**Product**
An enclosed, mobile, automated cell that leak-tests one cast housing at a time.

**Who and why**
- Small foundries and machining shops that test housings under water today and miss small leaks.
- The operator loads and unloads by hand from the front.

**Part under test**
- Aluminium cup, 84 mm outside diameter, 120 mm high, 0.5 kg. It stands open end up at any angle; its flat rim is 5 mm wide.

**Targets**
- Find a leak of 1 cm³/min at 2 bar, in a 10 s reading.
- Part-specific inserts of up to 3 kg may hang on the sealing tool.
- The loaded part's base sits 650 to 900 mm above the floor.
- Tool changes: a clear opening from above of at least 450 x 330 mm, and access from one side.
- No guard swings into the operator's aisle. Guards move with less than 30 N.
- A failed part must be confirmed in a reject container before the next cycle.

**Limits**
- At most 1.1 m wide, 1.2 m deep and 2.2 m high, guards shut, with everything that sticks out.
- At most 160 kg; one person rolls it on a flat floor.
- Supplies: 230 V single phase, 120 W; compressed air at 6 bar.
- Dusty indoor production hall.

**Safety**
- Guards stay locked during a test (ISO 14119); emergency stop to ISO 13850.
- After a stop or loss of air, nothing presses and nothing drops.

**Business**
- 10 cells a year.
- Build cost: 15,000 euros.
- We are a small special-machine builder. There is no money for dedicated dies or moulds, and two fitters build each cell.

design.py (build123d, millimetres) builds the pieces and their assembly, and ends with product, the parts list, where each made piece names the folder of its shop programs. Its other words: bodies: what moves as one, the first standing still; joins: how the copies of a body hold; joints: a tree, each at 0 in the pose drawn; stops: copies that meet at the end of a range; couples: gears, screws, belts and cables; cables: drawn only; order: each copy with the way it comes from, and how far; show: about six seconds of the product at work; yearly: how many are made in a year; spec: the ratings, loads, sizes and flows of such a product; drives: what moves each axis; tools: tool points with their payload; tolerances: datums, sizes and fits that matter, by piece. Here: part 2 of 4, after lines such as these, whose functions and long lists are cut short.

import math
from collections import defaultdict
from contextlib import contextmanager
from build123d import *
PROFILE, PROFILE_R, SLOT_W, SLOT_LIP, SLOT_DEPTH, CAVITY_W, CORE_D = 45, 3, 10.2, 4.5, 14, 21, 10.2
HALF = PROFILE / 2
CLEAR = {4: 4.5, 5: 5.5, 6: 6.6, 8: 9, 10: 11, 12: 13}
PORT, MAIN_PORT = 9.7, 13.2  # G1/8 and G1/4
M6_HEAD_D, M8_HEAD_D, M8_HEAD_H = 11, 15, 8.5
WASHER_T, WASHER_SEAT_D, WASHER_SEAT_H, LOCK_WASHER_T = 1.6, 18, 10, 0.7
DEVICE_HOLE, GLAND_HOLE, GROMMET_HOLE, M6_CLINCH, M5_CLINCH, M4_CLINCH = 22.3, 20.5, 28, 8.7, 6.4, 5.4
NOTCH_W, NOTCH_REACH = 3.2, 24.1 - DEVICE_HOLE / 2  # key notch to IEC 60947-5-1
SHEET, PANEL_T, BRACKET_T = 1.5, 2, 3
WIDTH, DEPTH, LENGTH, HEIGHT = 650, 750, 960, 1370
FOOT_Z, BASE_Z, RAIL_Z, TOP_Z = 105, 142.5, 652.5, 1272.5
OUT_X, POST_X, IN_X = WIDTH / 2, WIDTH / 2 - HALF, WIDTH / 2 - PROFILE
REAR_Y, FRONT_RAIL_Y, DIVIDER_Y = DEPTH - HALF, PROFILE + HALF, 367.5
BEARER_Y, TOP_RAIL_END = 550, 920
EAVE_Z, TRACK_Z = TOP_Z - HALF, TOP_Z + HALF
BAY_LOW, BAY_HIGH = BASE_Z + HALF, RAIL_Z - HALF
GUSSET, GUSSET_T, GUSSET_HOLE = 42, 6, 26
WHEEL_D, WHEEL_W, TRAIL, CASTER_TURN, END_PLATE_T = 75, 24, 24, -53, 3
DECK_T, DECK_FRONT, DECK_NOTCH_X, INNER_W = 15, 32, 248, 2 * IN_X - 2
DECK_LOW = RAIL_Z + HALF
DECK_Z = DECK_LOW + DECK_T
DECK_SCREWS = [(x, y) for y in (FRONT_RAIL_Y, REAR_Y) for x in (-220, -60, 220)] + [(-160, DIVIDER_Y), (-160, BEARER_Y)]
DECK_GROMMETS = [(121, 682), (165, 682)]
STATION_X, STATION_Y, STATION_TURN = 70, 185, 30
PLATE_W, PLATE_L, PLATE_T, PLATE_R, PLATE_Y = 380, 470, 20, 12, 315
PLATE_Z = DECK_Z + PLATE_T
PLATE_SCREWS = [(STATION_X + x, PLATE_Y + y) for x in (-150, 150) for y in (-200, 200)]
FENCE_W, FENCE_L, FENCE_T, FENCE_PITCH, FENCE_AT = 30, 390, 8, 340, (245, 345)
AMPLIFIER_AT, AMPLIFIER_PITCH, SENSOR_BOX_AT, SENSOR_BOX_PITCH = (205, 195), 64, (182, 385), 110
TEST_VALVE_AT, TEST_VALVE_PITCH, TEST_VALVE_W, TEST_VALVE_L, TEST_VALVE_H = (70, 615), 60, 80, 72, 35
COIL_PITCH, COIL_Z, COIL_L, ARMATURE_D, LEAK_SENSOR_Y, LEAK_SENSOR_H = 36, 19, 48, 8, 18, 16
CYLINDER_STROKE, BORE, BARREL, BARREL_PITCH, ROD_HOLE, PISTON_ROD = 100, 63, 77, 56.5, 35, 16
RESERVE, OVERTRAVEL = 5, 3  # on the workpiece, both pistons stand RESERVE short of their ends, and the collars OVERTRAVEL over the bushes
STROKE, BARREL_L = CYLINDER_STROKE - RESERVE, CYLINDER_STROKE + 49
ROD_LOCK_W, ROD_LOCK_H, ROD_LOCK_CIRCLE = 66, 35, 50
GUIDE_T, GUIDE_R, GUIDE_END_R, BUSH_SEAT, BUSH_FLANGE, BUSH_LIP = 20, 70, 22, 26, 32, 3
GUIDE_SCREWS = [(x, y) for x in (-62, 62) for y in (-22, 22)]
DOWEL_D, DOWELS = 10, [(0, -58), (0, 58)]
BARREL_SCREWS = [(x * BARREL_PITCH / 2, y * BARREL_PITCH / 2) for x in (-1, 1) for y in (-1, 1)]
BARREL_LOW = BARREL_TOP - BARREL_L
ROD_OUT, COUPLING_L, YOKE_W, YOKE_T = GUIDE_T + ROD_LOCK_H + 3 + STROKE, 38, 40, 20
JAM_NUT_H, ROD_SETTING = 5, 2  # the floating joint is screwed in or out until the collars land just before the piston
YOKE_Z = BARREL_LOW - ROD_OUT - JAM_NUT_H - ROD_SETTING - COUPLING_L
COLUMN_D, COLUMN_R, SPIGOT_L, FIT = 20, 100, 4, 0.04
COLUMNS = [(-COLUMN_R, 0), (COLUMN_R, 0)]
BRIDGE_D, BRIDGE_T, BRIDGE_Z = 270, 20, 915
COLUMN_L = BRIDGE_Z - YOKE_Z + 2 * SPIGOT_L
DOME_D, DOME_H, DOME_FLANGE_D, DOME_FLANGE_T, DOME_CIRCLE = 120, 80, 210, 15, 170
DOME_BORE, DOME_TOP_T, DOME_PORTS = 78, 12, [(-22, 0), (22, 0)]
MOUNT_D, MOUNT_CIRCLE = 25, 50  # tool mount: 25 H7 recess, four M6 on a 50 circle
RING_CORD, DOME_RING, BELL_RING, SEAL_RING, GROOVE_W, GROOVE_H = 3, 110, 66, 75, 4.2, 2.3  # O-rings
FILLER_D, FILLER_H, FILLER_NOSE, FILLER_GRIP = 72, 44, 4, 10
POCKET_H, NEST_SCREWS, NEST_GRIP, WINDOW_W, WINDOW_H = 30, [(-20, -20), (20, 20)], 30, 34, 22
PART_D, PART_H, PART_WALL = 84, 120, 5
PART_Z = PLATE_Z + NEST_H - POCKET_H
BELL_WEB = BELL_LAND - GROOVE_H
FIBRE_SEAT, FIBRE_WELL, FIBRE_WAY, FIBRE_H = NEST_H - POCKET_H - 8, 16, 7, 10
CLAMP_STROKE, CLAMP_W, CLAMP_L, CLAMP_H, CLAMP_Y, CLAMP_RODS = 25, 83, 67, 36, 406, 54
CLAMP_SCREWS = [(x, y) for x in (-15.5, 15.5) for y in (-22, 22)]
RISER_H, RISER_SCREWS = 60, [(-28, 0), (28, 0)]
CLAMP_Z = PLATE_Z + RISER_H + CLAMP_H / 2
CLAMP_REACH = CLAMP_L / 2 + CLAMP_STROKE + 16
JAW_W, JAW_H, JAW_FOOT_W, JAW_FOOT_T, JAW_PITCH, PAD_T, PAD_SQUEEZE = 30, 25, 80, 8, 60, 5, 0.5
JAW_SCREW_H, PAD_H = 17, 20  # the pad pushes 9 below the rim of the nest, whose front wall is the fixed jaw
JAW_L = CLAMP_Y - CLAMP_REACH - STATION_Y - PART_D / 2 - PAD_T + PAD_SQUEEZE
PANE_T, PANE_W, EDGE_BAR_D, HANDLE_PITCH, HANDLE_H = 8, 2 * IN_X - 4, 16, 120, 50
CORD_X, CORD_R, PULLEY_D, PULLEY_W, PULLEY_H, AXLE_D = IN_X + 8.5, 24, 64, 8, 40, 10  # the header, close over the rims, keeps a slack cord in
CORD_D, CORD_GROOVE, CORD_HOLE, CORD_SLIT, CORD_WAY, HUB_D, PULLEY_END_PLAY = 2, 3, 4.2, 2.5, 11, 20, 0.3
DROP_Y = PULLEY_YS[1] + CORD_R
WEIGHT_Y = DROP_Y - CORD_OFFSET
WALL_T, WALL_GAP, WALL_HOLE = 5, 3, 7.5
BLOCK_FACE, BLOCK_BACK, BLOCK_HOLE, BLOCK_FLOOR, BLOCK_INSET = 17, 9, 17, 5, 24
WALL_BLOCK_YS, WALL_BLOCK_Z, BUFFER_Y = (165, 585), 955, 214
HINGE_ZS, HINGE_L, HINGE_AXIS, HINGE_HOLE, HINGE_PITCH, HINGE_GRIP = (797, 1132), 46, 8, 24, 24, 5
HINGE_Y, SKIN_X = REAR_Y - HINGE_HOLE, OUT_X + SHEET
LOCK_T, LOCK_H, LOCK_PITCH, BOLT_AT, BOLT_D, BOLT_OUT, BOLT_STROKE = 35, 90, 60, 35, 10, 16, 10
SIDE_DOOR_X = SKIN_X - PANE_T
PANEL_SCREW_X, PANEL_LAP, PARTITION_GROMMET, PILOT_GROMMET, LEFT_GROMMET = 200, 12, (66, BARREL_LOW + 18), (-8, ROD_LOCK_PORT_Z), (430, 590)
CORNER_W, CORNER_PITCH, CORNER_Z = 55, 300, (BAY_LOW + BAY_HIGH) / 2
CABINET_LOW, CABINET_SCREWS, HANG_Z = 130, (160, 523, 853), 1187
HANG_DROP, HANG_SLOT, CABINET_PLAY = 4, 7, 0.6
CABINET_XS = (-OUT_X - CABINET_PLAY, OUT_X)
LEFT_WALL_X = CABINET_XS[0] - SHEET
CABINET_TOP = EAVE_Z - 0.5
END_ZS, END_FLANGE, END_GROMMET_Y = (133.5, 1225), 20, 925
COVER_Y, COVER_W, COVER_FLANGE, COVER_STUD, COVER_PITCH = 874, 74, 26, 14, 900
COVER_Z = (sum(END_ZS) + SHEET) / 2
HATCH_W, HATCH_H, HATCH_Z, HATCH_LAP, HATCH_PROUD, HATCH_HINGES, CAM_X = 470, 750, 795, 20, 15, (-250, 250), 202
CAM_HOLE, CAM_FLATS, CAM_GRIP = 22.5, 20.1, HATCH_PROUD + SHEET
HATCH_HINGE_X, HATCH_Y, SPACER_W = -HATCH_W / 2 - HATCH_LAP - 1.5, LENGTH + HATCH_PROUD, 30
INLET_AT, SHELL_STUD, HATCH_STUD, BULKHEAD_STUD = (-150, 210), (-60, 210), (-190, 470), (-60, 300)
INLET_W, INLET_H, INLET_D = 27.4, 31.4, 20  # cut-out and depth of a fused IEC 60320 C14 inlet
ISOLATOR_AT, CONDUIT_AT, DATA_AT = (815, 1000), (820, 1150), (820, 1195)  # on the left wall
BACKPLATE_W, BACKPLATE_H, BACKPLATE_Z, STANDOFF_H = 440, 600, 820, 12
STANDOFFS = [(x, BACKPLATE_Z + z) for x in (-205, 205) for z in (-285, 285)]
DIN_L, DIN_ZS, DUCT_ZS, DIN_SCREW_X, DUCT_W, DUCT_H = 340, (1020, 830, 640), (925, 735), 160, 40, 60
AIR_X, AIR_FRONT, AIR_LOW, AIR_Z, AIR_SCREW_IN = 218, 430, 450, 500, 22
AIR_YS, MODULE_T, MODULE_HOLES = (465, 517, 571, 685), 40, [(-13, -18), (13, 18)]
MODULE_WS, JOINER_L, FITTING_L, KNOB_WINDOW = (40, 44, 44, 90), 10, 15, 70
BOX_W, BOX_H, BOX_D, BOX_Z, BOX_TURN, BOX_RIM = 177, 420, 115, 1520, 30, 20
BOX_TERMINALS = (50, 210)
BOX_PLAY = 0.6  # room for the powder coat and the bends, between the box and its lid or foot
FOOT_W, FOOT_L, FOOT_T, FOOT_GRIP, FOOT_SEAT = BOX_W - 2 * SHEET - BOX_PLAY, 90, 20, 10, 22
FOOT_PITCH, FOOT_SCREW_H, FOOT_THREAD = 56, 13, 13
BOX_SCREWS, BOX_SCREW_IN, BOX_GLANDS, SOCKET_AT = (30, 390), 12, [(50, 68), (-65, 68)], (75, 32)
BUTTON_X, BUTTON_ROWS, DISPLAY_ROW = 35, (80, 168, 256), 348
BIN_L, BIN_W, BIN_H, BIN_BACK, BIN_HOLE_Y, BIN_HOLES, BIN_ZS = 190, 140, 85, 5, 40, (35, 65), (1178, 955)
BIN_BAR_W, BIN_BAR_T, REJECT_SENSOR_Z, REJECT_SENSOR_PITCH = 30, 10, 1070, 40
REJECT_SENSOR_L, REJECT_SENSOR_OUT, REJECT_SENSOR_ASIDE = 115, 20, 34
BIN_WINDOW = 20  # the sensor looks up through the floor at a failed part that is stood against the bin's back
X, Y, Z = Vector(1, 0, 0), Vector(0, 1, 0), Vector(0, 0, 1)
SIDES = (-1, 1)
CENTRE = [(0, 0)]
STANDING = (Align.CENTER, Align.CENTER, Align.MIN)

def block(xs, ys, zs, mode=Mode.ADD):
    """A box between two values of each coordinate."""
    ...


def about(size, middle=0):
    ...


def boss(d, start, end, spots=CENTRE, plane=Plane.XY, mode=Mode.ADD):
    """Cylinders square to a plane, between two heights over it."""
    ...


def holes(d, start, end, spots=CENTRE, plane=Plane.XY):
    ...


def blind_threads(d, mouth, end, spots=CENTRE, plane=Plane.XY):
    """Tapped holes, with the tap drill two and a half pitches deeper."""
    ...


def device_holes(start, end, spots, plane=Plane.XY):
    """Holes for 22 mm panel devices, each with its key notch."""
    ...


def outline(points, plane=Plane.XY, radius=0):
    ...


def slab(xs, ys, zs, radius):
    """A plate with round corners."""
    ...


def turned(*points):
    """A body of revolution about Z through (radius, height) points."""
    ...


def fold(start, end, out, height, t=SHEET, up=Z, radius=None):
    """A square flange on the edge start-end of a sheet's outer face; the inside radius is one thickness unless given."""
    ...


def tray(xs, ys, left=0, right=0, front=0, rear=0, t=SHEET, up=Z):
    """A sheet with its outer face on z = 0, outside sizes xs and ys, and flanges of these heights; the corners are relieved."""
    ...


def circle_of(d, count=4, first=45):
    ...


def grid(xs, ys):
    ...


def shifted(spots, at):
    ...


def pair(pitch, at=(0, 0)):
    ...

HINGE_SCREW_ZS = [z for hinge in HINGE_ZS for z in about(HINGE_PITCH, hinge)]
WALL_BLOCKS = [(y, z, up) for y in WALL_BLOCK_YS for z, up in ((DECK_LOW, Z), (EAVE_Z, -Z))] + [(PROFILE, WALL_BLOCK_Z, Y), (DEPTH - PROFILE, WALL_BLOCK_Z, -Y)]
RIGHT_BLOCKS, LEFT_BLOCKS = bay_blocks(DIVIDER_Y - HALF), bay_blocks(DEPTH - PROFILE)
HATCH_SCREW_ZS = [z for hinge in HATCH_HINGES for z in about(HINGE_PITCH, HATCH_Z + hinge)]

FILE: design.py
def make_backplate():
    with BuildPart() as plate:
        slab(about(BACKPLATE_W), about(BACKPLATE_H, BACKPLATE_Z), (0, BRACKET_T), 3)
        holes(WALL_HOLE, 0, BRACKET_T, STANDOFFS)
        holes(M4_CLINCH, 0, BRACKET_T, grid(about(2 * DIN_SCREW_X), DIN_ZS + DUCT_ZS))
    return plate.part


def make_cabinet_shell():
    side, post, walls = LENGTH - DEPTH + PROFILE, LENGTH - REAR_Y, (LEFT_WALL_X, SKIN_X)
    isolator, *glands = [(LENGTH - y, z) for y, z in (ISOLATOR_AT, CONDUIT_AT, DATA_AT)]
    low, high = about(HANG_SLOT, HANG_Z - HANG_DROP)
    with BuildPart() as shell:
        tray(walls, (CABINET_LOW, CABINET_TOP), side, side)
        block(about(HATCH_W), about(HATCH_H, HATCH_Z), (0, SHEET), Mode.SUBTRACT)
        holes(WALL_HOLE, *walls, grid(CABINET_SCREWS, [post]), Plane.YZ)
        with BuildSketch(Plane.YZ):  # a bayonet slot in each wall hangs the cabinet on two started screws
            Polygon((low, post), (high, post), (high, side - 6), (high + 3, side), (low - 3, side), (low, side - 6), align=None)
            with Locations((HANG_Z - HANG_DROP / 2, post)):
                SlotCenterToCenter(HANG_DROP, HANG_SLOT)
        extrude(amount=WIDTH, both=True, mode=Mode.SUBTRACT)
        holes(WALL_HOLE, OUT_X, SKIN_X, grid(HINGE_SCREW_ZS, [post]), Plane.YZ)
        holes(6, *walls, grid(about(COVER_PITCH, COVER_Z), [LENGTH - COVER_Y + COVER_STUD]), Plane.YZ)
        holes(GLAND_HOLE, OUT_X, -LEFT_WALL_X, glands, Plane.ZY)
        device_holes(OUT_X, -LEFT_WALL_X, [isolator], Plane.ZY)
        holes(M6_CLINCH, 0, SHEET, grid([HATCH_HINGE_X - HINGE_HOLE], HATCH_SCREW_ZS))
        block(about(INLET_W, INLET_AT[0]), about(INLET_H, INLET_AT[1]), (0, SHEET), Mode.SUBTRACT)
        holes(6, 0, SHEET, [SHELL_STUD])
    return shell.part


def make_cabinet_end():
    """The cabinet's floor and its ceiling"""
    with BuildPart() as end:
        tray(CABINET_XS, (DEPTH + 2, LENGTH - SHEET), END_FLANGE, END_FLANGE, rear=END_FLANGE)
        holes(CLEAR[4], 0, SHEET, grid(about(2 * CORD_X), [WEIGHT_Y]))
        holes(CORD_WAY, 0, SHEET, grid(about(2 * CORD_X), [DROP_Y]))  # either of the cord's fittings passes
        holes(GROMMET_HOLE, 0, SHEET, [(0, END_GROMMET_Y)])
    return end.part


def make_weight_cover():
    """Walls a counterweight and its cord off from the wiring"""
    height, root = END_ZS[1] - END_ZS[0] - SHEET - 2, 2 * SHEET
    low, high = about(height - 2 * END_FLANGE)
    with BuildPart() as cover:
        tray((root, COVER_W), about(height), right=LENGTH - COVER_Y - 2 * SHEET - 0.5)
        fold((root, low, SHEET), (root, high, SHEET), -X, COVER_FLANGE, up=-Z)
        holes(WALL_HOLE, 0, SHEET, grid(about(COVER_PITCH), [-COVER_STUD]), Plane.YZ)
    return cover.part


def make_cabinet_door():
    """The rear door laps the opening all round, on a seal"""
    rim = HATCH_PROUD - 2
    with BuildPart() as door:
        tray(about(HATCH_W + 2 * HATCH_LAP), about(HATCH_H + 2 * HATCH_LAP, HATCH_Z), rim, rim, rim, rim, t=PANEL_T)
        holes(M6_CLINCH, 0, PANEL_T, grid([HATCH_HINGE_X + HINGE_HOLE], HATCH_SCREW_ZS))
        with BuildSketch(), Locations((CAM_X, HATCH_Z)):
            Circle(CAM_HOLE / 2)
            Rectangle(CAM_FLATS, CAM_HOLE + 1, mode=Mode.INTERSECT)
        extrude(amount=PANEL_T, mode=Mode.SUBTRACT)
        holes(6, 0, PANEL_T, [HATCH_STUD])
    return door.part


def make_hinge_spacer():
    """Brings a fixed hinge leaf level with the cabinet door"""
    with BuildPart() as spacer:
        block(about(SPACER_W), about(HINGE_L), (0, HATCH_PROUD))
        holes(WALL_HOLE, 0, HATCH_PROUD, pair(HINGE_PITCH))
    return spacer.part


def make_button_box():
    wall = BOX_D - 2 * SHEET
    with BuildPart() as box:
        tray(about(BOX_W), (0, BOX_H), wall, wall, wall, wall)
        holes(CLEAR[12], -SHEET, 0, [(0, BOX_D / 2)], Plane.XZ)
        holes(GLAND_HOLE, -SHEET, 0, BOX_GLANDS, Plane.XZ)
        holes(WALL_HOLE, *about(BOX_W), grid([SHEET + FOOT_SCREW_H], about(FOOT_PITCH, BOX_D / 2)), Plane.YZ)
        holes(M4_CLINCH, *about(BOX_W), grid(BOX_SCREWS, [BOX_D - BOX_SCREW_IN]), Plane.YZ)
        device_holes(0, BOX_W, [SOCKET_AT], Plane.YZ)
        holes(CLEAR[6], 0, SHEET, pair(SENSOR_BOX_PITCH, BOX_TERMINALS))
    return box.part


def make_button_panel():
    """The box's lid, with 22.3 holes to IEC 60947-5-1."""
    with BuildPart() as panel:
        tray(about(BOX_W + 2 * SHEET + BOX_PLAY), (-SHEET - 0.5, BOX_H + SHEET + 0.5), BOX_RIM, BOX_RIM, BOX_RIM, BOX_RIM, up=-Z)
        device_holes(-SHEET, 0, grid(about(2 * BUTTON_X), BUTTON_ROWS) + [(0, DISPLAY_ROW)])
        holes(5, -BOX_W, BOX_W, grid(BOX_SCREWS, [-BOX_SCREW_IN]), Plane.YZ)
    return panel.part


def make_box_foot():
    """Ties the box's side walls to the mast's end, and takes the glands (M20 x 1.5)"""
    with BuildPart() as foot:
        slab(about(FOOT_W), about(FOOT_L), (0, FOOT_T), 3)
        holes(CLEAR[12], 0, FOOT_T)
        holes(FOOT_SEAT, FOOT_GRIP, FOOT_T)
        holes(20, 0, FOOT_T, [(x, BOX_D / 2 - z) for x, z in BOX_GLANDS])
        for side in SIDES:
            blind_threads(6, side * FOOT_W / 2, side * (FOOT_W / 2 - FOOT_THREAD), grid(about(FOOT_PITCH), [FOOT_SCREW_H]), Plane.YZ)
    return foot.part


# ---------------------------------------------------------------- bought fasteners and frame fittings

def hexagon(flats, start, end, mode=Mode.ADD):
    with BuildSketch(Plane.XY.offset(start)) as section:
        RegularPolygon(flats / 2, 6, major_radius=False)
    extrude(section.sketch, end - start, mode=mode)


def shank(d, length):
    return (0, -length), (d / 2 - 0.6, -length), (d / 2, 0.6 - length), (d / 2, 0)


def make_button_screw(d, length):
    r, height, key = {4: (3.8, 2.2, 2.5), 6: (5.25, 3.3, 4)}[d]
    with BuildPart() as screw:
        turned(*shank(d, length), (r, 0), (r, 0.15 * height), (0.9 * r, 0.4 * height), (0.46 * r, height), (0, height))
        hexagon(key, 0.4 * height, height, Mode.SUBTRACT)
    return screw.part


def make_cap_screw(d, length):
    r, key = {5: (4.25, 4), 6: (5, 5), 8: (6.5, 6), 10: (8, 8)}[d]
    with BuildPart() as screw:
        turned(*shank(d, length), (r, 0), (r, 0.9 * d), (0.9 * r, d), (0, d))
        hexagon(key, 0.45 * d, d, Mode.SUBTRACT)
    return screw.part


def make_central_bolt():
    """Its head slides in the mating slot 10, and its neck passes between the lips."""
    with BuildPart() as bolt:
        turned((0, -30), (5, -30), (6, -29), (6, -SLOT_LIP - 0.5), (4.9, -SLOT_LIP - 0.5), (4.9, 0), (9.5, 0), (9.5, 3), (6, 5.5), (0, 5.5))
        hexagon(6, 1.5, 5.5, Mode.SUBTRACT)
    return bolt.part


def make_slot_nut(d):
    """A hammer nut for slot 10; z = 0 is the profile's face, and the slot runs along x."""
    with BuildPart() as nut:
        boss(19, -SLOT_LIP - 5, -SLOT_LIP)
        block(about(9.8), about(19), (-SLOT_DEPTH, 0), Mode.INTERSECT)
        boss(9.6, -SLOT_LIP, -1.5)
        holes(d, -SLOT_DEPTH, 0)
        boss(9.6, -SLOT_DEPTH, -SLOT_LIP - 5)  # its spring stands on the slot's floor and keeps it where it is set
        holes(8.6, -SLOT_DEPTH, -SLOT_LIP - 5)
    return nut.part


def make_nut(d, flats, height):
    with BuildPart() as nut:
        hexagon(flats, 0, height)
        holes(d, 0, height)
    return nut.part


def make_clinch_nut(d, shank_d, body_d, height):
    with BuildPart() as nut:
        boss(body_d, 0, height)
        boss(shank_d, -0.9, 0)
        holes(d, -0.9, height)
    return nut.part


def make_sleeve(d, bore, height):
    with BuildPart() as sleeve:
        boss(d, 0, height)
        holes(bore, 0, height)
    return sleeve.part


def make_pin(d, length, lead):
    with BuildPart() as pin:
        boss(d, 0, length)
        chamfer(pin.edges().filter_by(GeomType.CIRCLE), lead)
    return pin.part


def make_studded(d, height, stud, length, key=0):
    """A round head over a threaded stud."""
    with BuildPart() as head:
        turned(*shank(stud, length), (d / 2, 0), (d / 2, height - 1), (d / 2 - 0.6, height), (0, height))
        if key:
            hexagon(key, height / 2, height, Mode.SUBTRACT)
    return head.part


def make_o_ring(bore):
    with BuildPart() as ring:
        Torus((bore + RING_CORD) / 2, RING_CORD / 2)
    return ring.part


def make_buffer():
    height = SIDE_DOOR_X - POST_X - BLOCK_BACK
    with BuildPart() as buffer:
        turned((0, 0), (6, 0), (5, -height), (0, -height))
    return buffer.part


def make_door_seal():
    with BuildPart() as seal:
        with BuildSketch():
            RectangleRounded(HATCH_W + 30, HATCH_H + 30, 20)
            RectangleRounded(HATCH_W + 10, HATCH_H + 10, 10, mode=Mode.SUBTRACT)
        extrude(amount=HATCH_PROUD - PANEL_T + 0.3)
    return seal.part


def make_end_plate():
    with BuildPart() as plate:
        slab(about(PROFILE), about(PROFILE), (-END_PLATE_T, 0), PROFILE_R)
        holes(CLEAR[12], -END_PLATE_T, 0)
    return plate.part


def make_gusset():
    with BuildPart() as gusset:
        extrude(outline([(0, 0), (GUSSET, 0), (GUSSET, GUSSET_T), (GUSSET_T, GUSSET), (0, GUSSET)]), 20, both=True)
        block((GUSSET_T, GUSSET), (GUSSET_T, GUSSET), about(32), Mode.SUBTRACT)
        holes(CLEAR[8], 0, GUSSET_T, [(GUSSET_HOLE, 0)], Plane.YZ)
        holes(CLEAR[8], -GUSSET_T, 0, [(GUSSET_HOLE, 0)], Plane.XZ)
    return gusset.part


def make_panel_block():
    with BuildPart() as holder:
        slab((-BLOCK_BACK, BLOCK_FACE), about(24), (0, 27), 2)
        holes(CLEAR[6], 0, BLOCK_FLOOR)
        holes(11.5, BLOCK_FLOOR, 27)
        holes(6, 0, BLOCK_FACE, [(0, BLOCK_HOLE)], Plane.YZ)
    return holder.part


def make_caster_stem():
    with BuildPart() as stem:
        turned((0, 20), (5, 20), (6, 19), (6, -END_PLATE_T), (21, -END_PLATE_T), (21, -8), (8, -8), (8, -16), (13, -16), (13, -19), (0, -19))
    return stem.part


def make_caster_fork():
    axle = WHEEL_D / 2 - FOOT_Z
    cheek = [(-20, -12), (TRAIL - 10, axle - 9), (TRAIL + 11, axle - 9), (TRAIL + 6, -12)]
    with BuildPart() as fork:
        turned((8.05, -8.05), (23, -8.05), (27, -12), (27, -15.95), (8.05, -15.95))
        for side in SIDES:
            extrude(outline(cheek, Plane.XZ.offset(-side * (WHEEL_W / 2 + 2)), 3), 2.5, dir=side * Y)
            boss(16, side * (WHEEL_W / 2 + 0.2), side * (WHEEL_W / 2 + 8), [(TRAIL, axle)], Plane.XZ)
        boss(8, *about(WHEEL_W + 2), [(TRAIL, axle)], Plane.XZ)
        extrude(outline([(22, -13), (22, -15.5), (52, -24), (52, -21)], Plane.XZ), 11, both=True)  # brake pedal
    return fork.part


def make_caster_wheel():
    with BuildPart() as wheel:
        boss(WHEEL_D, *about(WHEEL_W))
        fillet(wheel.edges().filter_by(GeomType.CIRCLE), 6)
        holes(8.1, *about(WHEEL_W))
    return wheel.part


def make_handle():
    out, inside = HANDLE_PITCH / 2 + 10, HANDLE_PITCH / 2 - 10
    with BuildPart() as handle:
        with BuildSketch(Plane.XZ) as bow:
            Polygon((inside, 0), (out, 0), (out - 3, HANDLE_H), (3 - out, HANDLE_H), (-out, 0), (-inside, 0),
                    (-inside, HANDLE_H - 10), (inside, HANDLE_H - 10), align=None)
            fillet(bow.vertices().group_by(Axis.Y)[1], 6)
            fillet(bow.vertices().group_by(Axis.Y)[-1], 14)
        extrude(amount=11, both=True)
        holes(6, 0, 12, grid(about(HANDLE_PITCH), [0]))
    return handle.part


def hinge_leaf(side, knuckles):
    screws = pair(HINGE_PITCH, (side * HINGE_HOLE, 0))
    slab(sorted((side * 8.3, side * 50)), about(HINGE_L), (0, HINGE_AXIS), 4)
    for ys in knuckles:
        boss(15, *ys, [(HINGE_AXIS, 0)], Plane.ZX)
        block((0, side * 14), ys, (1, HINGE_AXIS))
    holes(CLEAR[6], 0, HINGE_GRIP, screws)
    holes(12, HINGE_GRIP, HINGE_AXIS, screws)


def make_fixed_hinge_leaf():
    with BuildPart() as leaf:
        hinge_leaf(1, [(-HINGE_L / 2, -12), (12, HINGE_L / 2)])
        boss(6, -12, 12, [(HINGE_AXIS, 0)], Plane.ZX)
    return leaf.part


def make_moving_hinge_leaf():
    with BuildPart() as leaf:
        hinge_leaf(-1, [(-11.9, 11.9)])
        holes(6.1, -12, 12, [(HINGE_AXIS, 0)], Plane.ZX)
    return leaf.part


def make_cam_lock_body():
    with BuildPart() as body:
        turned((7, 4), (13, 4), (14, 0), (11, 0), (11, 0.1 - CAM_GRIP), (6, 0.1 - CAM_GRIP), (6, 0), (7, 0))
        for side in SIDES:
            block((side * 10, side * 12), about(22), (-CAM_GRIP, 0), Mode.SUBTRACT)
    return body.part


def make_cam_lock_insert():
    with BuildPart() as insert:
        turned((0, 4), (6.9, 4), (6.9, 0.05), (5.95, 0.05), (5.95, -CAM_GRIP), (0, -CAM_GRIP))
        block(about(8), about(8), (-CAM_GRIP - 2.8, -CAM_GRIP))
        block(about(2), about(14), (2, 4), Mode.SUBTRACT)
        holes(6, -CAM_GRIP - 2.8, -5)
    return insert.part


def make_cam_lock_tongue():
    with BuildPart() as tongue:
        slab((-9, 45), about(18), (-CAM_GRIP - 3, -CAM_GRIP), 3)
        block(about(8.1), about(8.1), (-CAM_GRIP - 3, -CAM_GRIP), Mode.SUBTRACT)
    return tongue.part


def make_cord_nipple():
    with BuildPart() as nipple:
        turned((0, -7), (3.5, -7), (3.5, 0), (2, 0), (2, 10), (0, 10))
    return nipple.part


def make_cord_terminal():
    with BuildPart() as terminal:
        hexagon(8, 0, 5)
        boss(6, -10, 0)
        boss(5, 5, 20)
    return terminal.part


def make_reject_bin():
    """x = 0 is its back; the front is cut down to reach in."""
    with BuildPart() as box:
        slab((0, BIN_L), about(BIN_W), (0, BIN_H), 6)
        block((BIN_BACK, BIN_L - 3), about(BIN_W - 6), (3, BIN_H), Mode.SUBTRACT)
        block((BIN_L - 3, BIN_L), about(BIN_W - 30), (28, BIN_H), Mode.SUBTRACT)
        holes(CLEAR[6], 0, BIN_BACK, grid(about(2 * BIN_HOLE_Y), BIN_HOLES), Plane.YZ)
        holes(BIN_WINDOW, 0, BIN_H, [(REJECT_SENSOR_OUT, REJECT_SENSOR_ASIDE - BIN_HOLE_Y)])
    return box.part


def make_grommet(wall, slit=0):
    """slit: the width of the cross in a membrane that keeps fingers out."""
    r = GROMMET_HOLE / 2
    with BuildPart() as grommet:
        turned((r - 3, 2.5), (r + 3, 2.5), (r + 3, 0), (r, 0), (r, -wall), (r + 0.8, -wall), (r - 1, -wall - 3), (r - 3, -wall - 3))
        if slit:
            boss(GROMMET_HOLE, 1, 2.5)
            with PolarLocations(0, 2, angular_range=180):
                Box(GROMMET_HOLE - 8, slit, 6, mode=Mode.SUBTRACT)
    return grommet.part


def make_gland():
    with BuildPart() as gland:
        hexagon(26, 0, 6)
        turned((0, -12), (10, -12), (10, 0), (12.5, 0), (12.5, 24), (9, 30), (0, 30))
        holes(11.2, -12, 30)
    return gland.part


# ---------------------------------------------------------------- bought drives and air equipment

HEAD_PORTS, CLAMP_PORTS = (14, BARREL_L - 14), about(30)
HEAD_SWITCHES, CLAMP_SWITCHES = [(40, -18), (BARREL_L - 39, -18)], [(-5, 4), (5, -4)]
COLLAR_H, COLLAR_SCREW = 15, 15
ARMATURES, COIL_END = grid(about(COIL_PITCH), [COIL_Z]), -TEST_VALVE_W / 2 - COIL_L


def make_head_cylinder():
    """Compact cylinder to ISO 21287: four M8 on a 56.5 square, G1/8 ports; z = 0 is the rod end."""
    with BuildPart() as barrel:
        slab(about(BARREL), about(BARREL), (0, BARREL_L), 9)
        holes(BORE, 16, 16 + CYLINDER_STROKE + 16)
        holes(PISTON_ROD + 0.1, 0, 16)
        holes(8, 0, 18, BARREL_SCREWS)
        holes(8, BARREL_L - 18, BARREL_L, BARREL_SCREWS)
        holes(PORT, BARREL / 2 - 6.5, BARREL / 2, grid(HEAD_PORTS, [0]), Plane.ZX)
        holes(4, BARREL / 2 - 7, BARREL / 2, HEAD_SWITCHES, Plane.ZX)
        holes(5, BORE / 2 - 4, BARREL / 2, grid(HEAD_PORTS, [0]), Plane.ZX)
    return barrel.part


def make_head_piston():
    with BuildPart() as piston:
        boss(BORE - 0.1, 16 + RESERVE, 32 + RESERVE)
        boss(PISTON_ROD, -ROD_OUT, 16 + RESERVE)
        holes(10, -ROD_OUT, 16 - ROD_OUT)
    return piston.part


def make_rod_lock():
    """Without air its wedges grip the piston rod against falling, and let it rise."""
    with BuildPart() as lock:
        slab(about(ROD_LOCK_W), about(ROD_LOCK_W), (0, ROD_LOCK_H), 8)
        holes(PISTON_ROD + 0.1, 0, ROD_LOCK_H)
        holes(CLEAR[6], 0, ROD_LOCK_H, circle_of(ROD_LOCK_CIRCLE))
        holes(PORT, ROD_LOCK_W / 2 - 6.5, ROD_LOCK_W / 2, [(ROD_LOCK_H / 2, 0)], Plane.ZX)
    return lock.part


def make_floating_joint():
    with BuildPart() as joint:
        hexagon(22, 0, 10)
        boss(30, 10, COUPLING_L)
        boss(10, COUPLING_L, COUPLING_L + 20)
        holes(10, 0, 14)
    return joint.part


def make_guide_bush():
    """Flanged bush to ISO 2795, 0.05 tight in an H7 seat."""
    r, end = (BUSH_SEAT + 0.05) / 2, BUSH_LIP - 20
    with BuildPart() as bush:
        turned((0, BUSH_LIP), (BUSH_FLANGE / 2, BUSH_LIP), (BUSH_FLANGE / 2, 0), (r, 0), (r, end + 1), (r - 0.5, end), (0, end))
        holes(COLUMN_D + 0.08, -GUIDE_T, BUSH_LIP)
    return bush.part


def make_stop_collar_half():
    with BuildPart() as half:
        boss(42, 0, COLLAR_H)
        holes(COLUMN_D, 0, COLLAR_H)
        block(about(42), (-21, 0.5), (0, COLLAR_H), Mode.SUBTRACT)
        holes(5, 0, 21, [(COLLAR_H / 2, -COLLAR_SCREW)], Plane.ZX)
        holes(CLEAR[5], 0, 6, [(COLLAR_H / 2, COLLAR_SCREW)], Plane.ZX)
        holes(9, 6, 21, [(COLLAR_H / 2, COLLAR_SCREW)], Plane.ZX)
    return half.part


def make_clamp_cylinder():
    """Guided cylinder; its rods leave toward -y."""
    with BuildPart() as body:
        slab(about(CLAMP_W), about(CLAMP_L), about(CLAMP_H), 2)
        holes(20, -20, -20 + CLAMP_STROKE + RESERVE + 10, plane=Plane.ZX)
        holes(10.1, -CLAMP_L / 2, 0, plane=Plane.ZX)
        holes(12.1, *about(CLAMP_L), grid([0], about(CLAMP_RODS)), Plane.ZX)
        holes(CLEAR[5], *about(CLAMP_H), CLAMP_SCREWS)
        holes(4, CLAMP_H / 2 - 7, CLAMP_H / 2, CLAMP_SWITCHES)
        holes(PORT, CLAMP_W / 2 - 6.5, CLAMP_W / 2, grid(CLAMP_PORTS, [0]), Plane.YZ)
    return body.part


def make_clamp_slide():
    with BuildPart() as slide:
        block(about(CLAMP_W - 2), (-CLAMP_REACH, 12 - CLAMP_REACH), about(30))
        boss(12, 12 - CLAMP_REACH, 5, grid([0], about(CLAMP_RODS)), Plane.ZX)
        boss(10, 12 - CLAMP_REACH, RESERVE - 20, plane=Plane.ZX)
        boss(19.9, RESERVE - 20, RESERVE - 10, plane=Plane.ZX)
        holes(6, -CLAMP_REACH, 10 - CLAMP_REACH, grid([0], about(JAW_PITCH)), Plane.ZX)
    return slide.part


def make_elbow(height):
    """A G1/8 banjo with a push-in outlet along x, 12 over the port."""
    with BuildPart() as elbow:
        boss(PORT, -6, 0)
        hexagon(13, 0, 5)
        boss(14, 5, 20)
        boss(9, 20, height)
        boss(11, 0, 20, [(0, 12)], Plane.YZ)
        holes(4, -6, 14)
        holes(3.5, 0, 20, [(0, 12)], Plane.YZ)
    return elbow.part


def make_cylinder_switch():
    with BuildPart() as switch:
        slab((-5, 26), about(9), (0, 2), 1)
        slab((5, 26), about(9), (2, 6), 1)
        holes(CLEAR[4], 0, 2)
    return switch.part


def air_module(width, ports=SIDES):
    slab(about(width), about(50), (0, MODULE_T), 4)
    holes(CLEAR[5], 0, MODULE_T, MODULE_HOLES)
    for side in ports:
        holes(MAIN_PORT, side * width / 2, side * (width / 2 - 9), [(0, MODULE_T / 2)], Plane.YZ)


def make_air_joiner():
    with BuildPart() as joiner:
        boss(32, 0, JOINER_L)
        boss(MAIN_PORT - 0.1, -7, JOINER_L + 7)
        holes(8, -7, JOINER_L + 7)
    return joiner.part


def make_tube_fitting():
    with BuildPart() as fitting:
        boss(MAIN_PORT, -7, 0)
        hexagon(17, 0, 7)
        boss(14, 7, FITTING_L)
        holes(6, -7, FITTING_L)
    return fitting.part


def make_shut_off_valve():
    with BuildPart() as valve:
        air_module(MODULE_WS[0], [1])
        boss(12, -45, -25, [(20, 0)], Plane.ZX)  # spindle
        boss(16, -46, -20, [(0, 20)], Plane.YZ)  # G1/4 elbow, its plug nipple pointing down
        boss(10, -32, 0, [(20, -36)], Plane.ZX)
    return valve.part


def make_filter_regulator():
    with BuildPart() as regulator:
        air_module(MODULE_WS[1])
        boss(12, 25, 45, [(20, 0)], Plane.ZX)  # spindle
        boss(34, -85, -25, [(20, 0)], Plane.ZX)  # bowl
        boss(10, -98, -85, [(20, 0)], Plane.ZX)  # drain
        boss(32, MODULE_T, MODULE_T + 16)  # gauge
    return regulator.part


def make_dump_valve():
    with BuildPart() as valve:
        air_module(MODULE_WS[2])
        boss(20, -95, -25, [(20, 0)], Plane.ZX)  # silencer
    return valve.part


def make_valve_manifold():
    with BuildPart() as manifold:
        air_module(MODULE_WS[3], [-1])
        for x in (-30, 0, 30):
            slab(about(14, x), (-45, 25), (MODULE_T, MODULE_T + 20), 2)
    return manifold.part


def make_valve_knob(d, height):
    with BuildPart() as knob:
        turned((6, 0), (d / 2, 0), (d / 2 - 1, height - 3), (d / 2 - 4, height), (0, height), (0, 20), (6, 20))
    return knob.part


def make_valve_coil(bore=0):
    with BuildPart() as coil:
        slab(about(34), about(30), (0, COIL_L), 4)
        if bore:
            holes(bore, 0, COIL_L)
    return coil.part


def make_test_valve():
    with BuildPart() as valve:
        slab(about(TEST_VALVE_W), about(TEST_VALVE_L), (0, TEST_VALVE_H), 4)
        boss(24, TEST_VALVE_H, TEST_VALVE_H + 13, [(0, -LEAK_SENSOR_Y)])  # regulator
        boss(12, TEST_VALVE_H, TEST_VALVE_H + 10, [(28, -22)])  # self-sealing coupling for a master leak
        holes(CLEAR[5], 0, TEST_VALVE_H, grid(about(TEST_VALVE_PITCH), [0]))
        holes(PORT, TEST_VALVE_H - 9, TEST_VALVE_H, [(0, LEAK_SENSOR_Y)])
        boss(ARMATURE_D - 0.2, COIL_END + 1, 0, ARMATURES, Plane.YZ)  # armature tubes, tapped for the coils' screws
        holes(6, COIL_END, COIL_END + 14, ARMATURES, Plane.YZ)
    return valve.part


def make_workpiece():
    with BuildPart() as cup:
        boss(PART_D, 0, PART_H)
        chamfer(cup.edges().sort_by(Axis.Z)[0], 1.5)
        holes(PART_D - 2 * PART_WALL, 10, PART_H)
    return cup.part


# ---------------------------------------------------------------- bought electrics

def make_pressure_transducer():
    with BuildPart() as transducer:
        hexagon(22, 0, 8)
        turned((0, -8), (PORT / 2, -8), (PORT / 2, 0), (10.5, 0), (10.5, 48), (6, 52), (6, 64), (0, 64))
    return transducer.part


def make_fibre_head():
    with BuildPart() as head:
        boss(6, -7, 14)
        hexagon(10, 0, 3)
    return head.part


def make_eared_box(width, pitch, height):
    """A small housing with a screw ear at each end."""
    with BuildPart() as box:
        slab(about(width), about(pitch + 16), (0, 4), 4)
        slab(about(width), about(pitch - 16), (4, height), 4)
        holes(CLEAR[6], 0, 4, pair(pitch))
    return box.part


def make_reject_sensor():
    with BuildPart() as sensor:
        slab((-12, REJECT_SENSOR_ASIDE), about(REJECT_SENSOR_PITCH + 20), (0, BIN_BACK), 3)
        boss(38, *about(REJECT_SENSOR_L), [(REJECT_SENSOR_OUT, REJECT_SENSOR_ASIDE)], Plane.ZX)
        holes(CLEAR[6], 0, BIN_BACK, pair(REJECT_SENSOR_PITCH))
    return sensor.part


def make_guard_lock():
    with BuildPart() as lock:
        slab((-14, BOLT_AT + 14), about(LOCK_H), (0, LOCK_T), 4)
        holes(CLEAR[6], 0, LOCK_T, pair(LOCK_PITCH))
        holes(BOLT_D + 0.1, 5, LOCK_T, [(BOLT_AT, 0)])
        holes(16.1, 5, 10 + BOLT_STROKE, [(BOLT_AT, 0)])
    return lock.part


def make_lock_bolt():
    r, tip, collar = BOLT_D / 2, LOCK_T + BOLT_OUT, 5 + BOLT_STROKE
    with BuildPart() as bolt:
        turned((0, collar), (8, collar), (8, collar + 5), (r, collar + 5), (r, tip - 1.5), (r - 1.5, tip), (0, tip))
    return bolt.part


def device_neck():
    """The M22 neck of a panel device, with its key; z = 0 is the panel's face."""
    boss(22, -14, 0)
    block(about(NOTCH_W - 0.2), (0, NOTCH_REACH - 0.2), (0.1 - SHEET, 0))


def make_push_button():
    with BuildPart() as button:
        device_neck()
        turned((0, 0), (15, 0), (15, 9), (14, 11), (12, 11), (12, 14), (10, 15), (0, 15))
    return button.part


def make_stop_button_base():
    with BuildPart() as base:
        device_neck()
        turned((0, 0), (34, 0), (34, 2), (15, 3), (15, 16), (0, 16))
        holes(12.1, 0, 16)
        holes(16.1, 0, 9)
    return base.part


def make_stop_button():
    with BuildPart() as mushroom:
        turned((0, 5), (8, 5), (8, 9), (6, 9), (6, 22), (20, 22), (20, 30), (16, 35), (8, 37), (0, 37))
    return mushroom.part


def make_contact_block(width, height, depth):
    """Screws on a device's neck behind the panel."""
    with BuildPart() as contacts:
        slab(about(width), about(height), (0, depth), 3)
        holes(22, 0, 14)
    return contacts.part


def make_display():
    with BuildPart() as display:
        device_neck()
        slab(about(90), about(90), (0, 20), 7)
    return display.part


def make_display_screen():
    with BuildPart() as screen:
        slab(about(70), (0, 36), (20, 20.6), 2)
    return screen.part


def make_display_key(d):
    with BuildPart() as key:
        turned((0, 20), (d / 2, 20), (d / 2 - 1, 22), (0, 22))
    return key.part

def make_panel_socket(d, height):
    with BuildPart() as socket:
        device_neck()
        turned((0, 0), (d / 2, 0), (d / 2, height - 2), (d / 2 - 2, height), (0, height))
    return socket.part


def make_mains_inlet():
    barb = INLET_W / 2 + 0.4
    with BuildPart() as inlet:
        slab(about(INLET_W + 4), about(INLET_H + 3), (0, 3), 2)
        block(about(INLET_W - 0.2), about(INLET_H - 0.2), (-INLET_D, 0))
        extrude(outline([(barb, -SHEET), (barb - 0.6, -7), (0.6 - barb, -7), (-barb, -SHEET)], Plane.XZ), 4, both=True)
        block(about(24.5), about(16.5, 5), (-13, 3), Mode.SUBTRACT)
        for x, y in ((-7, 3), (0, 7), (7, 3)):
            block(about(2, x), about(4, y), (-13, 0))
    return inlet.part


def make_isolator_knob():
    with BuildPart() as knob:
        device_neck()
        slab(about(60), about(60), (0, 5), 5)
        boss(46, 5, 14)
        slab(about(12), about(44), (14, 32), 4)
    return knob.part


def make_beacon_foot():
    with BuildPart() as foot:
        device_neck()
        turned((0, 0), (36, 0), (36, 6), (17, 10), (16, 18), (0, 18))
    return foot.part


def make_beacon_stem():
    with BuildPart() as stem:
        boss(24, 18, 62)
    return stem.part


def make_beacon_socket():
    with BuildPart() as socket:
        turned((0, 62), (17, 62), (19, 84), (29, 96), (29, 116), (0, 116))
    return socket.part


def make_beacon_lamp():
    with BuildPart() as lamp:
        boss(58, 116, 186)
        fillet(lamp.edges().sort_by(Axis.Z)[-1], 7)
    return lamp.part


def make_din_rail():
    """Top-hat rail 35 x 7.5 to EN 60715."""
    half = [(13.5, 0), (13.5, 6.5), (17.5, 6.5), (17.5, 7.5), (12.5, 7.5), (12.5, 1)]
    with BuildPart() as rail:
        extrude(outline(half + [(-y, z) for y, z in reversed(half)], Plane.YZ), DIN_L / 2, both=True)
        holes(CLEAR[4], 0, 1, grid(about(2 * DIN_SCREW_X), [0]))
    return rail.part


def make_rail_device(width, height, depth, ways):
    """A housing that clips on the top-hat rail, with a row of terminal screws on each shoulder."""
    shoulder = depth - 14
    with BuildPart() as device:
        block(about(width), about(height), (3.5, shoulder))
        block(about(width), about(height / 2), (shoulder, depth))
        block(about(width), about(32), (3.5, 7.5), Mode.SUBTRACT)
        block(about(width), about(35), (6.5, 7.5), Mode.SUBTRACT)
        holes(4, shoulder - 3, shoulder, grid([width * ((k + 0.5) / ways - 0.5) for k in range(ways)], about(0.75 * height)))
    return device.part


def make_wire_duct():
    with BuildPart() as duct:
        block(about(DIN_L), about(DUCT_W), (0, DUCT_H))
        block(about(DIN_L), about(DUCT_W - 4), (2, DUCT_H), Mode.SUBTRACT)
        with Locations((0, 0, 10)), GridLocations(20, 0, 17, 1):
            Box(8, DUCT_W, DUCT_H, align=STANDING, mode=Mode.SUBTRACT)
        holes(CLEAR[4], 0, 2, grid(about(2 * DIN_SCREW_X), [0]))
    return duct.part


def make_duct_cover():
    with BuildPart() as cover:
        block(about(DIN_L), about(DUCT_W + 3), (DUCT_H - 5, DUCT_H + 1.5))
        block(about(DIN_L), about(DUCT_W), (0, DUCT_H), Mode.SUBTRACT)
    return cover.part


# ---------------------------------------------------------------- where each copy goes, in the order of assembly

PLACES, BODIES, JOINS, ORDER = defaultdict(list), defaultdict(list, frame=[]), [], []
BENCHES = [(ORDER, "frame")]


def seat(at, z=Z, x=None):
    """The place of a piece with its origin here and its own z and x along these directions."""
    return Plane(at, x_dir=x or (Y if abs(z.X) > 0.9 else X), z_dir=z).location


def axis_of(place, own=Z):
    return (place * Pos(own)).position - place.position


def put(piece, place, way=None, travel=60, body=None, join=None, **how):
    """Adds a copy and its step. It comes along its own z unless a way or a path is given; join is (copy, kind)."""
    PLACES[piece].append(place)
    copy, (steps, bench_body) = f"{piece}-{len(PLACES[piece])}", BENCHES[-1]
    BODIES[body or bench_body].append(copy)
    steps.append({"put": [copy], **({} if "path" in how else {"from": way or axis_of(place), "travel": travel}), **how} if steps else {"put": [copy]})
    if join:
        JOINS.append([copy, *join])
    return copy


def with_it(piece, place, body=None):
    """A further part of the bought unit that was put last."""
    copy, steps = put(piece, place, body=body), BENCHES[-1][0]
    steps.pop()
    steps[-1]["put"].append(copy)
    return copy


@contextmanager
def bench(name, way=None, travel=60, body=None, **how):
    """What is put inside is built aside, and then goes in as one."""
    (steps, outer_body), own = BENCHES[-1], []
    BENCHES.append((own, body or outer_body))
    yield
    BENCHES.pop()
    steps += [{"group": name, "steps": own}, {"put": ["@" + name], **({"from": way, "travel": travel} if way else {}), **how}]


def slot_nuts(spots, out, along, size=6, slide=0):
    """Hammer nuts at these points of a profile's face, in a slot that runs along; slide: how far along it they come from."""
    for at in spots:
        way = {"path": [out * 20, along * slide]} if slide else {"travel": 20}
        put(f"Slot nut M{size}", seat(at, out, along), turn={"at": at, "axis": out, "angle": 90}, **way)


def screws(kind, spots, out, grip, body=None):
    """Screws through a grip that lies on these points."""
    for at in spots:
        put(kind, seat(Vector(at) + out * grip, out), travel=int(kind.rpartition("x")[2]) + 40, body=body)


def washered(kind, spots, out, grip):
    """Screws that bear on a plastic through washers."""
    for at in spots:
        put(f"Washer {kind.split()[-1].partition('x')[0]}", seat(Vector(at) + out * grip, out), travel=20)
    screws(kind, spots, out, grip + WASHER_T)


def nutted(spots, out):
    """Nuts that bear on a plastic through washers."""
    for at in spots:
        put("Washer M6", seat(at, out))
        put("Nut M6", seat(at + out * WASHER_T, out))


def points(place, spots, height=0):
    return [(place * Pos(u, v, height)).position for u, v in spots]


def screw_down(kind, place, spots, height):
    screws(kind, points(place, spots), axis_of(place), height)


def member(piece, place, ends, way=None, travel=0):
    """A profile with central bolts started in these ends; their heads slide into the mating slots."""
    with bench(f"{piece.lower()} {len(PLACES[piece]) + 1}", way, travel):
        put(piece, place)
        for end in ends:
            put("Central bolt", place * (Pos(0, 0, end + SLOT_LIP) if end else seat((0, 0, -SLOT_LIP), -Z)), travel=32)


def panel_block(at, up, facing):
    slot_nuts([at], up, Z if up.Y else Y)
    holder = put("Panel block", seat(at, up, facing), travel=20)
    screws("Button screw M6x16", [at], up, BLOCK_FLOOR)
    return holder


def panel_device(piece, place, behind="Ring nut", parts=()):
    """A device in a 22.3 hole, and what screws on its neck behind the sheet."""
    put(piece, place)
    for part, offset, body in parts:
        with_it(part, place * offset, body)
    put(behind, place * seat((0, 0, -SHEET), -Z), travel=20)


def clinch_nuts(size, sheet, spots, out, kind="Clinch nut"):
    for at in spots:
        put(f"{kind} M{size}", seat(at, out), travel=8, join=(sheet, "press"))


def earth_stud(sheet, at, out, t=SHEET):
    put("Earth stud", seat(at, out), -out, 20, join=(sheet, "press"))
    put("Toothed washer", seat(Vector(at) + out * t, out), travel=20)
    put("Nut M6", seat(Vector(at) + out * (t + LOCK_WASHER_T), out), travel=20)


def grommet(sheet, at, out, piece="Grommet"):
    put(piece, seat(at, out), travel=25, join=(sheet, "snap"))


def build_frame():
    side_l, cross_l = DEPTH - 2 * PROFILE, 2 * IN_X

    def side_rail(side, z, *move):
        member("Side rail", seat((side * POST_X, PROFILE, z), Y), (0, side_l), *move)

    def cross_rail(y, z, *move):
        member("Cross rail", seat((-IN_X, y, z), X), (0, cross_l), *move)

    side_rail(-1, BASE_Z)
    cross_rail(DIVIDER_Y, BASE_Z, -Y, 380)
    side_rail(1, BASE_Z, Y, 380)
    member("Divider", Pos(POST_X, DIVIDER_Y, BAY_LOW), (0, BAY_HIGH - BAY_LOW), -Y, 380)
    side_rail(1, RAIL_Z, Y, 380)
    for y in (BEARER_Y, DIVIDER_Y):
        cross_rail(y, RAIL_Z, -Y, y)
    side_rail(-1, RAIL_Z, -Y, 400)
    for side in SIDES:
        member("Rear post", Pos(side * POST_X, REAR_Y, FOOT_Z), [EAVE_Z - FOOT_Z], Z, 600)
    for z in (BASE_Z, RAIL_Z):
        cross_rail(REAR_Y, z, Z, TRACK_Z - z)
    for side in SIDES:
        member("Top rail", seat((side * POST_X, PROFILE, TOP_Z), Y), [0], -Y, 240)
    cross_rail(REAR_Y, TOP_Z, Y, 240)
    for side in SIDES:
        put("Front post", Pos(side * POST_X, HALF, FOOT_Z), travel=TRACK_Z - FOOT_Z + 10)
    for z in (BASE_Z, RAIL_Z):
        put("Cross rail", seat((-IN_X, FRONT_RAIL_Y, z), X), Z)
        for side, (y, inward) in grid(SIDES, ((FRONT_RAIL_Y + HALF, Y), (REAR_Y - HALF, -Y))):
            corner, across = Vector(side * IN_X, y, z), -side * X
            legs = [([corner + leg * GUSSET_HOLE], out, leg) for leg, out in ((across, inward), (inward, across))]
            for at, out, leg in legs:
                slot_nuts(at, out, leg, 8)
            put("Gusset", seat(corner, across.cross(inward), across), Z)
            for at, out, leg in legs:
                screws("Cap screw M8x16", at, out, GUSSET_T)
    for number, place in enumerate(CASTERS, 1):
        put("End plate", Pos(place.position), -Z, 20)
        put("Caster stem", place, -Z, 28)
        with_it("Caster fork", place, f"fork {number}")
        with_it("Caster wheel", place * WHEEL, f"wheel {number}")


def fit_panel_blocks():
    door_stops(BAY_LOW, Z)
    for side in SIDES:
        spots = [(side * POST_X, PROFILE, z) for z in about(CORNER_PITCH, CORNER_Z)]
        slot_nuts(spots, Y, Z)
        put("Corner cover", seat((side * IN_X, PROFILE, CORNER_Z), side * X), Y)
        screws("Button screw M6x12", spots, Y, SHEET)
    for side, blocks in ((1, RIGHT_BLOCKS), (-1, LEFT_BLOCKS + WALL_BLOCKS)):
        for y, z, up in blocks:
            panel_block((side * POST_X, y, z), up, side * X)
    holder = panel_block((POST_X, BUFFER_Y, EAVE_Z), -Z, -X)
    put("Door buffer", seat((POST_X + BLOCK_BACK, BUFFER_Y, EAVE_Z - BLOCK_HOLE), -X), X, join=(holder, "glue"))


def fit_inner_panels():
    xs, front, mid = about(2 * PANEL_SCREW_X), FRONT_RAIL_Y + HALF, DIVIDER_Y + HALF
    low, high = ([(x, front, z) for x in xs] for z in (BASE_Z, RAIL_Z))
    slot_nuts(low + high, Y, X)
    put("Front panel", seat((0, front + PANEL_T, 0), -Y), path=[[0, 60, 0], [0, 0, 1200]])
    screws("Button screw M6x12", high, Y, PANEL_T)
    on_mid, on_rear, on_bearer = ([(x, y, z) for x in xs] for y, z in ((DIVIDER_Y, BAY_LOW), (REAR_Y, BAY_LOW), (mid, RAIL_Z)))
    slot_nuts(on_mid + on_rear, Z, X)
    slot_nuts(on_bearer, Y, X)
    put("Shelf", Pos(0, 0, BAY_LOW + SHEET), path=[[0, 0, 60], [0, 700, 0]])
    for at in low:
        put("Button screw M6x12", seat(Vector(at) + Y * (PANEL_T + SHEET), Y), path=[[0, 80, 0], [0, 0, -80]])
    screws("Button screw M6x12", on_rear, Z, SHEET)
    partition = put("Partition", seat((0, mid + SHEET, 0), -Y), path=[[0, 60, 0], [0, 0, 1200]])
    screws("Button screw M6x12", on_mid, Z, 2 * SHEET)
    screws("Button screw M6x12", on_bearer, Y, SHEET)
    for x, z in (PARTITION_GROMMET, PILOT_GROMMET):
        grommet(partition, (x, mid + SHEET, z), Y)


def cylinder_switch(place):
    put("Cylinder switch", place)
    screw_down("Button screw M4x8", place, CENTRE, 2)


def build_head_drive():
    barrel = STATION * Pos(0, 0, BARREL_LOW)
    put("Head cylinder", barrel)
    with_it("Head piston", barrel, "head")
    for place, top in ((barrel * Pos(0, 0, BARREL_L), DECK_LOW), (barrel * Rot(180, 0, 0), BARREL_LOW)):
        with bench(f"guide plate {len(PLACES['Guide plate']) + 1}", axis_of(place)):
            plate = put("Guide plate", place)
            for at in points(STATION, COLUMNS, top):
                put("Guide bush", Pos(at), travel=25, join=(plate, "press"))
        screw_down("Cap screw M8x25", place, BARREL_SCREWS, GUIDE_T - M8_HEAD_H)
    for z in HEAD_PORTS:
        put("Flow control", barrel * seat((0, BARREL / 2, z), Y), travel=20)
    for (z, x), way in zip(HEAD_SWITCHES, (-Z, Z)):
        cylinder_switch(barrel * seat((x, BARREL / 2, z), Y, way))


def build_head():
    bridge = STATION * Pos(0, 0, BRIDGE_Z)
    dome = bridge * Pos(0, 0, BRIDGE_T)
    put("Bridge", bridge)
    put("Bell O-ring", bridge * Pos(0, 0, GROOVE_H / 2), -Z)
    with bench("bell", -Z):
        put("Bell", bridge)
        put("Fill elbow", FEED_ELBOW, travel=20)
    put("Face seal", bridge * Pos(0, 0, -BELL_WEB - GROOVE_H / 2), -Z)
    put("Filler", bridge * Pos(0, 0, -BELL_WEB), -Z)
    screws("Cap screw M6x55", points(bridge, circle_of(MOUNT_CIRCLE)), -Z, BELL_WEB + FILLER_GRIP)
    for at in points(STATION, COLUMNS, YOKE_Z - SPIGOT_L):
        put("Column", Pos(at), -Z, 100)
    screw_down("Cap screw M8x25", bridge, COLUMNS, BRIDGE_T - M8_HEAD_H)
    put("Dome O-ring", dome * Pos(0, 0, -GROOVE_H / 2))
    put("Dome", dome)
    screw_down("Cap screw M8x25", dome, circle_of(DOME_CIRCLE), DOME_FLANGE_T - M8_HEAD_H)
    sensing, filling = points(dome, DOME_PORTS, DOME_H)
    put("Pressure transducer", Pos(sensing))
    put("Fill elbow", seat(filling, Z, Y))


def build_station():
    deck = put("Deck", Pos(0, 0, DECK_LOW))
    with bench("head drive", -Z):
        build_head_drive()
    for at in points(STATION, DOWELS, DECK_LOW - 13):
        put("Dowel 10x40", Pos(at), join=(deck, "press"))
    screw_down("Cap screw M8x25", STATION, GUIDE_SCREWS, DECK_Z - M8_HEAD_H)
    riser, nest, clamp = Pos(STATION_X, CLAMP_Y, PLATE_Z), Pos(STATION_X, STATION_Y, PLATE_Z), Pos(STATION_X, CLAMP_Y, CLAMP_Z)
    with bench("tooling", Z):
        put("Tooling plate", Pos(0, 0, DECK_Z))
        put("Riser", riser)
        washered("Cap screw M8x25", points(riser, RISER_SCREWS), -Z, PLATE_T - WASHER_SEAT_H)
    washered("Cap screw M8x25", points(Pos(), PLATE_SCREWS, DECK_Z), Z, PLATE_T - WASHER_SEAT_H)
    with bench("nest", Z):
        socket = put("Nest", nest)
        put("Fibre head", nest * seat((0, 0, FIBRE_SEAT), -Z))
    screw_down("Cap screw M6x45", nest, NEST_SCREWS, NEST_GRIP)
    put("Clamp cylinder", clamp)
    with_it("Clamp slide", clamp, "clamp")
    screw_down("Cap screw M5x45", clamp, CLAMP_SCREWS, CLAMP_H / 2)
    for y in CLAMP_PORTS:
        put("Flow control", clamp * seat((CLAMP_W / 2, y, 0), X, -Z), travel=20)
    for at, way in zip(CLAMP_SWITCHES, (-Y, Y)):
        cylinder_switch(clamp * seat((*at, CLAMP_H / 2), Z, way))
    foot = seat((STATION_X, CLAMP_Y - CLAMP_REACH, CLAMP_Z), -Y)
    pusher = put("Clamp pusher", seat(foot.position - Z * JAW_SCREW_H, Z, -X), body="clamp")
    screws("Button screw M6x16", points(foot, grid(about(JAW_PITCH), [0])), -Y, JAW_FOOT_T, "clamp")
    put("Clamp pad", foot * Pos(0, PAD_H / 2 - JAW_SCREW_H, JAW_L), Z, 40, body="clamp", join=(pusher, "glue"))
    put("Cable fence", Pos(*FENCE_AT, PLATE_Z))
    washered("Button screw M6x25", points(Pos(*FENCE_AT, PLATE_Z), pair(FENCE_PITCH)), Z, FENCE_T)
    for piece, at, pitch in (("Fibre amplifier", AMPLIFIER_AT, AMPLIFIER_PITCH), ("Sensor box", SENSOR_BOX_AT, SENSOR_BOX_PITCH)):
        put(piece, Pos(*at, PLATE_Z))
        screw_down("Button screw M6x16", Pos(*at, PLATE_Z), pair(pitch), 4)
    valve = Pos(*TEST_VALVE_AT, DECK_Z)
    put("Test valve", valve)
    for coil, (y, z) in zip(("Test valve coil", "Isolating valve coil"), ARMATURES):
        with_it(coil, valve * seat((-TEST_VALVE_W / 2, y, z), -X))
    with_it("Leak sensor", valve * Pos(0, LEAK_SENSOR_Y, TEST_VALVE_H))
    screws("Button screw M6x12", points(valve * Plane.YZ.location, ARMATURES, COIL_END), -X, 0)
    screw_down("Cap screw M5x45", valve, grid(about(TEST_VALVE_PITCH), [0]), TEST_VALVE_H)
    for at in DECK_GROMMETS:
        grommet(deck, (*at, DECK_Z), Z, "Deck grommet")
    put("Workpiece", Pos(STATION_X, STATION_Y, PART_Z), join=(socket, "rests"))
    with bench("sealing head", Z, COLUMN_L, "head"):
        build_head()
    fit_rod_lock()
    for at in points(STATION, COLUMNS, BARREL_LOW + BUSH_LIP + OVERTRAVEL):
        fit_collar(Pos(at))
    yoke = STATION * Pos(0, 0, YOKE_Z)
    with bench("rod end", -Z, body="head"):
        put("Floating joint", yoke)
        put("Jam nut M10", yoke * Pos(0, 0, COUPLING_L + ROD_SETTING))
    put("Yoke", yoke, -Z, body="head")
    screws("Cap screw M8x25", points(yoke, COLUMNS), -Z, YOKE_T - M8_HEAD_H, "head")
    screws("Cap screw M10x30", points(yoke, CENTRE), -Z, YOKE_T, "head")


def fit_rod_lock():
    """It covers the lower guide plate's screws, so it goes on once the columns run freely and these are tight."""
    lock = STATION * Pos(0, 0, BARREL_LOW - GUIDE_T - ROD_LOCK_H)
    put("Rod lock", lock, -Z, ROD_OUT)
    screws("Cap screw M6x45", points(lock, circle_of(ROD_LOCK_CIRCLE)), -Z, 0)
    put("Fill elbow", lock * seat((0, ROD_LOCK_W / 2, ROD_LOCK_H / 2), Y), travel=20)


def fit_collar(place):
    """A two-piece clamp collar: each half has a clearance hole and a thread."""
    column = f"Column-{len(PLACES['Stop collar half']) // 2 + 1}"
    halves = [place * Rot(0, 0, STATION_TURN + turn) for turn in (0, 180)]
    for half in halves:
        put("Stop collar half", half, axis_of(half, Y), 30, "head", (column, "clamp"))
    for half in halves:
        screws("Cap screw M5x16", points(half, [(COLLAR_SCREW, 0)], COLLAR_H / 2), axis_of(half, Y), 6, "head")


def fit_station():
    spots = [(x, y, DECK_LOW) for x, y in DECK_SCREWS]
    slot_nuts(spots, Z, X, 8)
    with bench("station", path=[[0, 0, 410], [0, -800, 0]]):
        build_station()
    screws("Cap screw M8x16", spots, Z, DECK_T - M8_HEAD_H)
    slot_nuts(EARTH_POINTS[1:], -Z, X)
    for at in EARTH_POINTS:
        put("Washer M6", seat(at, -Z), travel=20)
        put("Toothed washer", seat(at - Z * WASHER_T, -Z), travel=20)
        put("Button screw M6x12", seat(at - Z * (WASHER_T + LOCK_WASHER_T), -Z), path=[[0, 0, -100], [0, 200, 0]])


def fit_air_panel():
    spots = [(AIR_X - AIR_SCREW_IN, y, BAY_HIGH) for y in (BEARER_Y, REAR_Y)]
    slot_nuts(spots, -Z, X)
    above, below = seat((0, 25, 20), Y), seat((0, -25, 20), -Y)
    places = [seat((AIR_X, y, AIR_Z), X) for y in AIR_YS]
    modules = (("Shut-off valve", "Shut-off knob", below, "Air joiner"), ("Filter regulator", "Regulator knob", above, "Air joiner"),
               ("Dump valve", "Dump valve coil", above, "Tube fitting"))
    with bench("air panel", Y, 340):
        panel = put("Air panel", seat((AIR_X, 0, 0), X))
        clinch_nuts(5, panel, [(AIR_X - BRACKET_T, *spot) for y in AIR_YS for spot in shifted(MODULE_HOLES, (y, AIR_Z))], -X)
        with bench("service unit", X):
            for place, width, (module, part, offset, outlet) in zip(places, MODULE_WS, modules):
                unit = [put(module, place, Y), with_it(part, place * offset)]
                if part.endswith("knob"):
                    JOINS.append([*unit, "press"])
                put(outlet, place * seat((width / 2, 0, MODULE_T / 2), X), travel=20)
        with bench("manifold", X):
            put("Valve manifold", places[-1])
            with_it("Manifold plug", places[-1] * above)
            put("Tube fitting", places[-1] * seat((-MODULE_WS[-1] / 2, 0, MODULE_T / 2), -X), travel=20)
        for place in places:
            screw_down("Cap screw M5x45", place, MODULE_HOLES, MODULE_T)
    screws("Button screw M6x12", spots, -Z, BRACKET_T)
